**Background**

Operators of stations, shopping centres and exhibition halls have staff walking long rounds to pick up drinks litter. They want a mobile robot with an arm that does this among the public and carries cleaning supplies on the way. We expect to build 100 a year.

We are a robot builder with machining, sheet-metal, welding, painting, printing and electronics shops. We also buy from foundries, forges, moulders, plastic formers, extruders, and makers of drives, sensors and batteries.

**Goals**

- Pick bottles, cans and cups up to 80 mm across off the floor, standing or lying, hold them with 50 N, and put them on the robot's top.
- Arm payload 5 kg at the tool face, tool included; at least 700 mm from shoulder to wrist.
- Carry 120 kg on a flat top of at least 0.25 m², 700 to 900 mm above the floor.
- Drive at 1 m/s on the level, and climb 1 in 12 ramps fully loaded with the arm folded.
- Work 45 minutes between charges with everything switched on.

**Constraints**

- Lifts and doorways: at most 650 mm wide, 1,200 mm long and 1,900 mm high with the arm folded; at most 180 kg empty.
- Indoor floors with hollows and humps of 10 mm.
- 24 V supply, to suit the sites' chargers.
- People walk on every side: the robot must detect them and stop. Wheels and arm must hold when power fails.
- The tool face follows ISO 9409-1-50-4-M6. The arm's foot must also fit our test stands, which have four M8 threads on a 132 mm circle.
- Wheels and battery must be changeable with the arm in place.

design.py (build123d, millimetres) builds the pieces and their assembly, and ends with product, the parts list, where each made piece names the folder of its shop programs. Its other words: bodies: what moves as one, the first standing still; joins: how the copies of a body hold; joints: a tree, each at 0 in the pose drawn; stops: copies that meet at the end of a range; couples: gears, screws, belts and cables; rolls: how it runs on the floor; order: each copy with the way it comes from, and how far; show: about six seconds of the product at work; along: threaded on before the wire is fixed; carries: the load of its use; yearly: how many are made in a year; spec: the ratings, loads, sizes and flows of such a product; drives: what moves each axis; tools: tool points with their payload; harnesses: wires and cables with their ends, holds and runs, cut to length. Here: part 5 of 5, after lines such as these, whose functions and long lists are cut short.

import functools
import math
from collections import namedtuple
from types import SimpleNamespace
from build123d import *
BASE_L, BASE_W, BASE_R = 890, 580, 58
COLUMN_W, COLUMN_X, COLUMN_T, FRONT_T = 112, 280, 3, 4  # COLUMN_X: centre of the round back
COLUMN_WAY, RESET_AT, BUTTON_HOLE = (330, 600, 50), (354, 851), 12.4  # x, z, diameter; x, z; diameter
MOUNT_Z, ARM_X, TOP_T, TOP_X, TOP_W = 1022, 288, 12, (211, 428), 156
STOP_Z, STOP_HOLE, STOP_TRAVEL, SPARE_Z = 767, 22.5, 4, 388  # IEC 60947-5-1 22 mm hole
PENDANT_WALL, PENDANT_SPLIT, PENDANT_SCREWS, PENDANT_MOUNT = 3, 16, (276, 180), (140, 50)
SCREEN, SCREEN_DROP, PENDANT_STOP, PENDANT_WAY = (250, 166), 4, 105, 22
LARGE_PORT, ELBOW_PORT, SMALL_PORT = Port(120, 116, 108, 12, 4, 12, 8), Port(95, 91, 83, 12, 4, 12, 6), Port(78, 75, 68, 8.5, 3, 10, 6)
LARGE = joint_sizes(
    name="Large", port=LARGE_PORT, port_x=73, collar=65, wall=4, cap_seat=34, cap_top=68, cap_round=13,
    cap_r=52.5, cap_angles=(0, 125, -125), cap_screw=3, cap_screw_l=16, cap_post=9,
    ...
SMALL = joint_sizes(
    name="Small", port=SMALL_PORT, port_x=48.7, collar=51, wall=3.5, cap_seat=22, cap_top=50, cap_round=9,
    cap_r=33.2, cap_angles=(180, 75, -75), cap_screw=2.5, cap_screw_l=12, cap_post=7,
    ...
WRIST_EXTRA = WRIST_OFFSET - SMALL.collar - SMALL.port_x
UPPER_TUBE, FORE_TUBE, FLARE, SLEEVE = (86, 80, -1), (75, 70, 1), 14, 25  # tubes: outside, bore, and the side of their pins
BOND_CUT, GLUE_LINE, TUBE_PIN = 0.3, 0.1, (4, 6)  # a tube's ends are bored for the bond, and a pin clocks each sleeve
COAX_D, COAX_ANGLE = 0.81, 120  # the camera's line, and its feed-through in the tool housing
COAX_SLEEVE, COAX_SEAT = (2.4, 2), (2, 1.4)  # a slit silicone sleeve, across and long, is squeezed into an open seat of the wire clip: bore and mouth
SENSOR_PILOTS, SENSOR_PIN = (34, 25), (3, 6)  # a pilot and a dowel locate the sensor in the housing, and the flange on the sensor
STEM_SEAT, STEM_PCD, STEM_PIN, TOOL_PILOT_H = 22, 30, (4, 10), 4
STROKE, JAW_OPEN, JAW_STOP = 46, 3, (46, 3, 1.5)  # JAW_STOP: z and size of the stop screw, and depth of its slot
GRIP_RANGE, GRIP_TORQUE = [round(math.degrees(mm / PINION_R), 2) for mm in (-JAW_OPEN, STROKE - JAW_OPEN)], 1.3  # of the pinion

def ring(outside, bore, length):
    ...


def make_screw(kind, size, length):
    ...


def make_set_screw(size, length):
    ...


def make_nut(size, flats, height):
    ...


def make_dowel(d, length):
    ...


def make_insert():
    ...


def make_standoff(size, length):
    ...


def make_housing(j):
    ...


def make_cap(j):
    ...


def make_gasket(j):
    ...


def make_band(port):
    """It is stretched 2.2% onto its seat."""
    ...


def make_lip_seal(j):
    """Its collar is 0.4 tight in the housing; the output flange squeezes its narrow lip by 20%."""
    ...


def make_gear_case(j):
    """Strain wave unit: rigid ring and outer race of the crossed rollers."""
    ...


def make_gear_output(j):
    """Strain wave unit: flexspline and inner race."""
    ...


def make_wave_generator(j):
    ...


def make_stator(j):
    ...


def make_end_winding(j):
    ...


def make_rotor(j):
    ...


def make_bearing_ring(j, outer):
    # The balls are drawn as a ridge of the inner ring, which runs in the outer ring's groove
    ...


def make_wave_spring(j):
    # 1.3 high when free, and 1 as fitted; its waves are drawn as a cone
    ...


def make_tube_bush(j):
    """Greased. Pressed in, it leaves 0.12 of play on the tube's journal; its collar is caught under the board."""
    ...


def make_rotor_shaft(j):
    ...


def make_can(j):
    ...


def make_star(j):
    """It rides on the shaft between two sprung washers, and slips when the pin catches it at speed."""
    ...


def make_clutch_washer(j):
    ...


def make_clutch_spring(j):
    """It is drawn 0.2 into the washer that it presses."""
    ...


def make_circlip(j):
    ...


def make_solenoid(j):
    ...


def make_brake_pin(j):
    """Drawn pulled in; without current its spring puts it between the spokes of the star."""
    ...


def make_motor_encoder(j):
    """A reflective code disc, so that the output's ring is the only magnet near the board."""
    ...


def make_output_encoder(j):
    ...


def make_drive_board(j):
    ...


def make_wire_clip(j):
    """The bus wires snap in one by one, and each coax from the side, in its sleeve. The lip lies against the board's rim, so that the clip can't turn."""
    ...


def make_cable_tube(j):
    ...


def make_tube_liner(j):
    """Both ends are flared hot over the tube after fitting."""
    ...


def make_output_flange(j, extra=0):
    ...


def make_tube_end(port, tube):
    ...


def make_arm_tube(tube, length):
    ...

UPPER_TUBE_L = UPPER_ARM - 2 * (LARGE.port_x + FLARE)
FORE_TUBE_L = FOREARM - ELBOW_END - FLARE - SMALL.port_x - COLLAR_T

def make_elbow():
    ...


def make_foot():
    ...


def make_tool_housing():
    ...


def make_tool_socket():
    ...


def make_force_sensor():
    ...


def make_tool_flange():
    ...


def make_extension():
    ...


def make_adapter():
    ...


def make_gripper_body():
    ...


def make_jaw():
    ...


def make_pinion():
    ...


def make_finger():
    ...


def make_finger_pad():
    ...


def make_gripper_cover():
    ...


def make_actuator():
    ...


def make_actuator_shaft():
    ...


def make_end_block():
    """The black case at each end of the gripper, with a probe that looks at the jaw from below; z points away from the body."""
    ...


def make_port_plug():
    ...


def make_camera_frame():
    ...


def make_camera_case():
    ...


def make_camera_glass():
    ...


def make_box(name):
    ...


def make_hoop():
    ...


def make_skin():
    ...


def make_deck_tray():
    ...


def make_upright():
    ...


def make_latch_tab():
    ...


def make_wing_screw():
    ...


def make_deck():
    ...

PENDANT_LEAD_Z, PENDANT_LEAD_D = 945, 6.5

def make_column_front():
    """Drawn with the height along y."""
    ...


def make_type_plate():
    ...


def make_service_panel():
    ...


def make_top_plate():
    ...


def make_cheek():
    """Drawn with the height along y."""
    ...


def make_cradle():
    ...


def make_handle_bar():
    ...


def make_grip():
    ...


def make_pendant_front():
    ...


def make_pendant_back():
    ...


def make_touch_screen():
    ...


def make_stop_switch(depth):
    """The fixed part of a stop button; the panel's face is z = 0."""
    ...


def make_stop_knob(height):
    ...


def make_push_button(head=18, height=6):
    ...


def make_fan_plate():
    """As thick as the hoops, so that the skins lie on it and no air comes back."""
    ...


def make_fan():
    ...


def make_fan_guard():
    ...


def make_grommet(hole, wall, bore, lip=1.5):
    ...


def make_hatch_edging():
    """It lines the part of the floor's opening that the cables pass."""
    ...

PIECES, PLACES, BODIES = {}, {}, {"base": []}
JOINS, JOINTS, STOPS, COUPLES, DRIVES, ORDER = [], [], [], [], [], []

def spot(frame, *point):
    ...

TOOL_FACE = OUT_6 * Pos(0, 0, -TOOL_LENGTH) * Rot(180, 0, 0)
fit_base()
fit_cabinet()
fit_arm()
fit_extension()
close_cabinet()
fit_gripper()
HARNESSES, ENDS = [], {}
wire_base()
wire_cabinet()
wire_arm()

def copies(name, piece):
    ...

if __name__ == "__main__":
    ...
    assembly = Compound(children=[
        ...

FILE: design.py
        *copies("Column front", make_column_front()),  # Column front
        *copies("Top plate", make_top_plate()),  # Top plate
        *copies("Hoop", make_hoop()),  # Hoop
        *copies("Upright", make_upright()),  # Upright
        *copies("Latch tab", make_latch_tab()),  # Latch tab
        *copies("Cheek", make_cheek()),  # Cheek
        *copies("Cradle", make_cradle()),  # Cradle
        *copies("Handle bar", make_handle_bar()),  # Handle bar
        *copies("Handle grip", make_grip()),  # Handle grip
        *copies("Dowel 8x16", make_dowel(8, 16)),  # Dowel 8x16
        *copies("Reset button", make_push_button()),  # Reset button
        *copies("Column grommet", make_grommet(COLUMN_WAY[2], COLUMN_T, COLUMN_WAY[2] - 6)),  # Column grommet
        *copies("Arm lead grommet", make_grommet(24, TOP_T, 5)),  # Arm lead grommet
        *copies("Hatch edging", make_hatch_edging()),  # Hatch edging
        *copies("Pendant lead grommet", make_grommet(PENDANT_WAY, FRONT_T, PENDANT_LEAD_D)),  # Pendant lead grommet
        *copies("Fan plate", make_fan_plate()),  # Fan plate
        *copies("Fan", make_fan()),  # Fan
        *copies("Fan guard", make_fan_guard()),  # Fan guard
        *copies("Control box", make_box("Control box")),  # Control box
        *copies("Converter", make_box("Converter")),  # Converter
        *copies("Vision computer", make_box("Vision computer")),  # Vision computer
        *copies("Service panel", make_service_panel()),  # Service panel
        *copies("Stop collar", ring(90, STOP_HOLE, 1)),  # Stop collar
        *copies("Type plate", make_type_plate()),  # Type plate
        *copies("Pedestal stop switch", make_stop_switch(36)),  # Pedestal stop switch
        *copies("Pedestal stop knob", make_stop_knob(46)),  # Pedestal stop knob
        *copies("Stop button nut", ring(28, 22, 5)),  # Stop button nut
        *copies("Pendant front", make_pendant_front()),  # Pendant front
        *copies("Pendant back", make_pendant_back()),  # Pendant back
        *copies("Touch screen", make_touch_screen()),  # Touch screen
        *copies("Insert M4", make_insert()),  # Insert M4
        *copies("Pendant grommet", make_grommet(PENDANT_WAY, PENDANT_WALL, PENDANT_LEAD_D)),  # Pendant grommet
        *copies("Pendant stop switch", make_stop_switch(18)),  # Pendant stop switch
        *copies("Pendant stop knob", make_stop_knob(22)),  # Pendant stop knob
        *copies("Pendant power button", make_push_button(15, 1.5)),  # Pendant power button
        *copies("Arm foot", make_foot()),  # Arm foot
        *copies("Large reducer case", make_gear_case(LARGE)),  # Large reducer case
        *copies("Large reducer output", make_gear_output(LARGE)),  # Large reducer output
        *copies("Large wave generator", make_wave_generator(LARGE)),  # Large wave generator
        *copies("Large rotor shaft", make_rotor_shaft(LARGE)),  # Large rotor shaft
        *copies("Large motor rotor", make_rotor(LARGE)),  # Large motor rotor
        *copies("Large motor stator", make_stator(LARGE)),  # Large motor stator
        *copies("Large motor winding", make_end_winding(LARGE)),  # Large motor winding
        *copies("Large rotor bearing inner", make_bearing_ring(LARGE, False)),  # Large rotor bearing inner
        *copies("Large rotor bearing outer", make_bearing_ring(LARGE, True)),  # Large rotor bearing outer
        *copies("Large wave spring", make_wave_spring(LARGE)),  # Large wave spring
        *copies("Large tube bush", make_tube_bush(LARGE)),  # Large tube bush
        *copies("Large motor can", make_can(LARGE)),  # Large motor can
        *copies("Large brake star", make_star(LARGE)),  # Large brake star
        *copies("Large clutch washer", make_clutch_washer(LARGE)),  # Large clutch washer
        *copies("Large clutch spring", make_clutch_spring(LARGE)),  # Large clutch spring
        *copies("Large circlip", make_circlip(LARGE)),  # Large circlip
        *copies("Large brake solenoid", make_solenoid(LARGE)),  # Large brake solenoid
        *copies("Large brake pin", make_brake_pin(LARGE)),  # Large brake pin
        *copies("Large motor encoder ring", make_motor_encoder(LARGE)),  # Large motor encoder ring
        *copies("Large output encoder ring", make_output_encoder(LARGE)),  # Large output encoder ring
        *copies("Large drive board", make_drive_board(LARGE)),  # Large drive board
        *copies("Large wire clip", make_wire_clip(LARGE)),  # Large wire clip
        *copies("Coax sleeve", ring(COAX_SLEEVE[0], COAX_D, COAX_SLEEVE[1])),  # Coax sleeve
        *copies("Large housing", make_housing(LARGE)),  # Large housing
        *copies("Large lip seal", make_lip_seal(LARGE)),  # Large lip seal
        *copies("Large output flange", make_output_flange(LARGE)),  # Large output flange
        *copies("Large cable tube", make_cable_tube(LARGE)),  # Large cable tube
        *copies("Large tube liner", make_tube_liner(LARGE)),  # Large tube liner
        *copies("Standoff M3x15", make_standoff(LARGE.board_screw, LARGE.standoff)),  # Standoff M3x15
        *copies("Band 116", make_band(LARGE_PORT)),  # Band 116
        *copies("Upper arm end", make_tube_end(LARGE_PORT, UPPER_TUBE)),  # Upper arm end
        *copies("Upper arm tube", make_arm_tube(UPPER_TUBE, UPPER_TUBE_L)),  # Upper arm tube
        *copies("Tube pin", ring(TUBE_PIN[0] + 0.08, 2, TUBE_PIN[1])),  # Tube pin
        *copies("Elbow", make_elbow()),  # Elbow
        *copies("Elbow band", make_band(LARGE_PORT)),  # Elbow band
        *copies("Forearm upper end", make_tube_end(ELBOW_PORT, FORE_TUBE)),  # Forearm upper end
        *copies("Forearm lower end", make_tube_end(SMALL_PORT, FORE_TUBE)),  # Forearm lower end
        *copies("Forearm tube", make_arm_tube(FORE_TUBE, FORE_TUBE_L)),  # Forearm tube
        *copies("Band 91", make_band(ELBOW_PORT)),  # Band 91
        *copies("Small reducer case", make_gear_case(SMALL)),  # Small reducer case
        *copies("Small reducer output", make_gear_output(SMALL)),  # Small reducer output
        *copies("Small wave generator", make_wave_generator(SMALL)),  # Small wave generator
        *copies("Small rotor shaft", make_rotor_shaft(SMALL)),  # Small rotor shaft
        *copies("Small motor rotor", make_rotor(SMALL)),  # Small motor rotor
        *copies("Small motor stator", make_stator(SMALL)),  # Small motor stator
        *copies("Small motor winding", make_end_winding(SMALL)),  # Small motor winding
        *copies("Small rotor bearing inner", make_bearing_ring(SMALL, False)),  # Small rotor bearing inner
        *copies("Small rotor bearing outer", make_bearing_ring(SMALL, True)),  # Small rotor bearing outer
        *copies("Small wave spring", make_wave_spring(SMALL)),  # Small wave spring
        *copies("Small tube bush", make_tube_bush(SMALL)),  # Small tube bush
        *copies("Small motor can", make_can(SMALL)),  # Small motor can
        *copies("Small brake star", make_star(SMALL)),  # Small brake star
        *copies("Small clutch washer", make_clutch_washer(SMALL)),  # Small clutch washer
        *copies("Small clutch spring", make_clutch_spring(SMALL)),  # Small clutch spring
        *copies("Small circlip", make_circlip(SMALL)),  # Small circlip
        *copies("Small brake solenoid", make_solenoid(SMALL)),  # Small brake solenoid
        *copies("Small brake pin", make_brake_pin(SMALL)),  # Small brake pin
        *copies("Small motor encoder ring", make_motor_encoder(SMALL)),  # Small motor encoder ring
        *copies("Small output encoder ring", make_output_encoder(SMALL)),  # Small output encoder ring
        *copies("Small drive board", make_drive_board(SMALL)),  # Small drive board
        *copies("Small wire clip", make_wire_clip(SMALL)),  # Small wire clip
        *copies("Small housing", make_housing(SMALL)),  # Small housing
        *copies("Small lip seal", make_lip_seal(SMALL)),  # Small lip seal
        *copies("Long output flange", make_output_flange(SMALL, WRIST_EXTRA)),  # Long output flange
        *copies("Small cable tube", make_cable_tube(SMALL)),  # Small cable tube
        *copies("Small tube liner", make_tube_liner(SMALL)),  # Small tube liner
        *copies("Standoff M2.5x10", make_standoff(SMALL.board_screw, SMALL.standoff)),  # Standoff M2.5x10
        *copies("Band 75", make_band(SMALL_PORT)),  # Band 75
        *copies("Small output flange", make_output_flange(SMALL)),  # Small output flange
        *copies("Tool housing", make_tool_housing()),  # Tool housing
        *copies("Tool socket", make_tool_socket()),  # Tool socket
        *copies("Camera socket", make_tool_socket()),  # Camera socket
        *copies("Dowel 3x6", make_dowel(*SENSOR_PIN)),  # Dowel 3x6
        *copies("Force sensor", make_force_sensor()),  # Force sensor
        *copies("Tool flange", make_tool_flange()),  # Tool flange
        *copies("Large cap gasket", make_gasket(LARGE)),  # Large cap gasket
        *copies("Large cap", make_cap(LARGE)),  # Large cap
        *copies("Small cap gasket", make_gasket(SMALL)),  # Small cap gasket
        *copies("Small cap", make_cap(SMALL)),  # Small cap
        *copies("Tool extension", make_extension()),  # Tool extension
        *copies("Dowel 4x10", make_dowel(*STEM_PIN)),  # Dowel 4x10
        *copies("Tool adapter", make_adapter()),  # Tool adapter
        *copies("Dowel 6x12", make_dowel(6, 12)),  # Dowel 6x12
        *copies("Depth camera", make_camera_case()),  # Depth camera
        *copies("Depth camera glass", make_camera_glass()),  # Depth camera glass
        *copies("Camera frame", make_camera_frame()),  # Camera frame
        *copies("Gripper body", make_gripper_body()),  # Gripper body
        *copies("Gripper actuator", make_actuator()),  # Gripper actuator
        *copies("Actuator shaft", make_actuator_shaft()),  # Actuator shaft
        *copies("Pinion", make_pinion()),  # Pinion
        *copies("Pinion washer", ring(9, 3.2, 0.8)),  # Pinion washer
        *copies("Jaw", make_jaw()),  # Jaw
        *copies("Finger", make_finger()),  # Finger
        *copies("Finger pad", make_finger_pad()),  # Finger pad
        *copies("Port plug", make_port_plug()),  # Port plug
        *copies("Jaw sensor", make_end_block()),  # Jaw sensor
        *copies("Gripper driver", make_end_block()),  # Gripper driver
        *copies("Gripper cover", make_gripper_cover()),  # Gripper cover
        *copies("Cabinet skin", make_skin()),  # Cabinet skin
        *copies("Deck", make_deck()),  # Deck
        *copies("Deck tray", make_deck_tray()),  # Deck tray
        *copies("Nut M4", make_nut(4, 7, 3.2)),  # Nut M4
        *copies("Wing screw", make_wing_screw()),  # Wing screw
        *copies("Button screw M5x12", make_screw("Button", 5, 12)),  # Button screw M5x12
        *copies("Button screw M10x20", make_screw("Button", 10, 20)),  # Button screw M10x20
        *copies("Button screw M6x12", make_screw("Button", 6, 12)),  # Button screw M6x12
        *copies("Button screw M6x30", make_screw("Button", 6, 30)),  # Button screw M6x30
        *copies("Cap screw M8x35", make_screw("Cap", 8, 35)),  # Cap screw M8x35
        *copies("Button screw M5x25", make_screw("Button", 5, 25)),  # Button screw M5x25
        *copies("Sunk screw M4x16", make_screw("Sunk", 4, 16)),  # Sunk screw M4x16
        *copies("Cap screw M5x8", make_screw("Cap", 5, 8)),  # Cap screw M5x8
        *copies("Cap screw M3x6", make_screw("Cap", 3, 6)),  # Cap screw M3x6
        *copies("Cap screw M4x6", make_screw("Cap", 4, 6)),  # Cap screw M4x6
        *copies("Cap screw M4x8", make_screw("Cap", 4, 8)),  # Cap screw M4x8
        *copies("Cap screw M4x10", make_screw("Cap", 4, 10)),  # Cap screw M4x10
        *copies("Cap screw M10x20", make_screw("Cap", 10, 20)),  # Cap screw M10x20
        *copies("Button screw M4x6", make_screw("Button", 4, 6)),  # Button screw M4x6
        *copies("Cap screw M8x22", make_screw("Cap", 8, 22)),  # Cap screw M8x22
        *copies("Cap screw M3x16", make_screw("Cap", 3, 16)),  # Cap screw M3x16
        *copies("Cap screw M2x5", make_screw("Cap", 2, 5)),  # Cap screw M2x5
        *copies("Cap screw M4x20", make_screw("Cap", 4, 20)),  # Cap screw M4x20
        *copies("Cap screw M4x12", make_screw("Cap", 4, 12)),  # Cap screw M4x12
        *copies("Sunk screw M4x12", make_screw("Sunk", 4, 12)),  # Sunk screw M4x12
        *copies("Cap screw M2x12", make_screw("Cap", 2, 12)),  # Cap screw M2x12
        *copies("Cap screw M2.5x6", make_screw("Cap", 2.5, 6)),  # Cap screw M2.5x6
        *copies("Cap screw M3x10", make_screw("Cap", 3, 10)),  # Cap screw M3x10
        *copies("Sunk screw M3x10", make_screw("Sunk", 3, 10)),  # Sunk screw M3x10
        *copies("Button screw M4x10", make_screw("Button", 4, 10)),  # Button screw M4x10
        *copies("Cap screw M2.5x12", make_screw("Cap", 2.5, 12)),  # Cap screw M2.5x12
        *copies("Cap screw M6x16", make_screw("Cap", 6, 16)),  # Cap screw M6x16
        *copies("Cap screw M4x16", make_screw("Cap", 4, 16)),  # Cap screw M4x16
        *copies("Button screw M3x8", make_screw("Button", 3, 8)),  # Button screw M3x8
        *copies("Cap screw M3x20", make_screw("Cap", 3, 20)),  # Cap screw M3x20
        *copies("Cap screw M5x16", make_screw("Cap", 5, 16)),  # Cap screw M5x16
        *copies("Button screw M3x6", make_screw("Button", 3, 6)),  # Button screw M3x6
        *copies("Cap screw M5x40", make_screw("Cap", 5, 40)),  # Cap screw M5x40
        *copies("Button screw M4x12", make_screw("Button", 4, 12)),  # Button screw M4x12
        *copies("Set screw M2x3", make_set_screw(2, 3)),  # Set screw M2x3
        *copies("Set screw M3x16", make_set_screw(3, 16)),  # Set screw M3x16
        *copies("Cap screw M3x12", make_screw("Cap", 3, 12)),  # Cap screw M3x12
    ])

product = {
    "name": "Mobile manipulator",
    "yearly": 100,
    "pieces": PIECES,
    "bodies": BODIES,
    "joins": JOINS,
    "joints": JOINTS,
    "stops": STOPS,
    "couples": COUPLES,
    "drives": DRIVES,
    "tools": [{"on": "Tool flange-1", "at": spot(TOOL_FACE, 0, 0, 0), "payload_kg": 5}],
    "rolls": {"along": [1, 0, 0], "wheels": [["left wheel", "Drive wheel tread-1"], ["right wheel", "Drive wheel tread-2"], *([f"caster {k} wheel", f"Caster tread-{k}"] for k in range(1, 5))]},
    "carries": [{"on": ["Deck-1"], "newtons": 1200}],
    "harnesses": HARNESSES,
    "order": ORDER,
    "show": [{"move": {"roll": 400}, "seconds": 1.2},
             {"move": {"base": 80, "shoulder": -20, "elbow": 50, "wrist 1": 30, "wrist 2": 25, "grip": GRIP_RANGE[1]}, "seconds": 1.2},
             {"move": {"base": 105, "shoulder": -90, "elbow": 100, "wrist 1": 10, "wrist 2": 0, "wrist 3": 60}, "seconds": 1},
             {"move": {"base": 125, "shoulder": -126, "elbow": 109, "wrist 1": -4}, "seconds": 0.8},
             {"move": {"grip": GRIP_RANGE[0]}, "seconds": 0.8},
             {"move": {"base": 70, "shoulder": -25, "elbow": 75, "wrist 1": 50}, "seconds": 1.1},
             {"move": {"base": 0, "shoulder": 4, "elbow": 8, "wrist 1": 12, "wrist 3": 0}, "seconds": 1.2},
             {"move": {"grip": GRIP_RANGE[1]}, "seconds": 0.8}],
    "spec": {"size": [None, BASE_W, 1650], "grams": 150000, "volts": 24, "mates": [["Tool flange-1", "PCD 50"], ["Arm foot-1", "PCD 132"]],
             "work": [{"drive": "grip", "by": "motor", "out": "right jaw", "travel": STROKE, "newtons": 50, "rated": 1000 * GRIP_TORQUE}]},
}
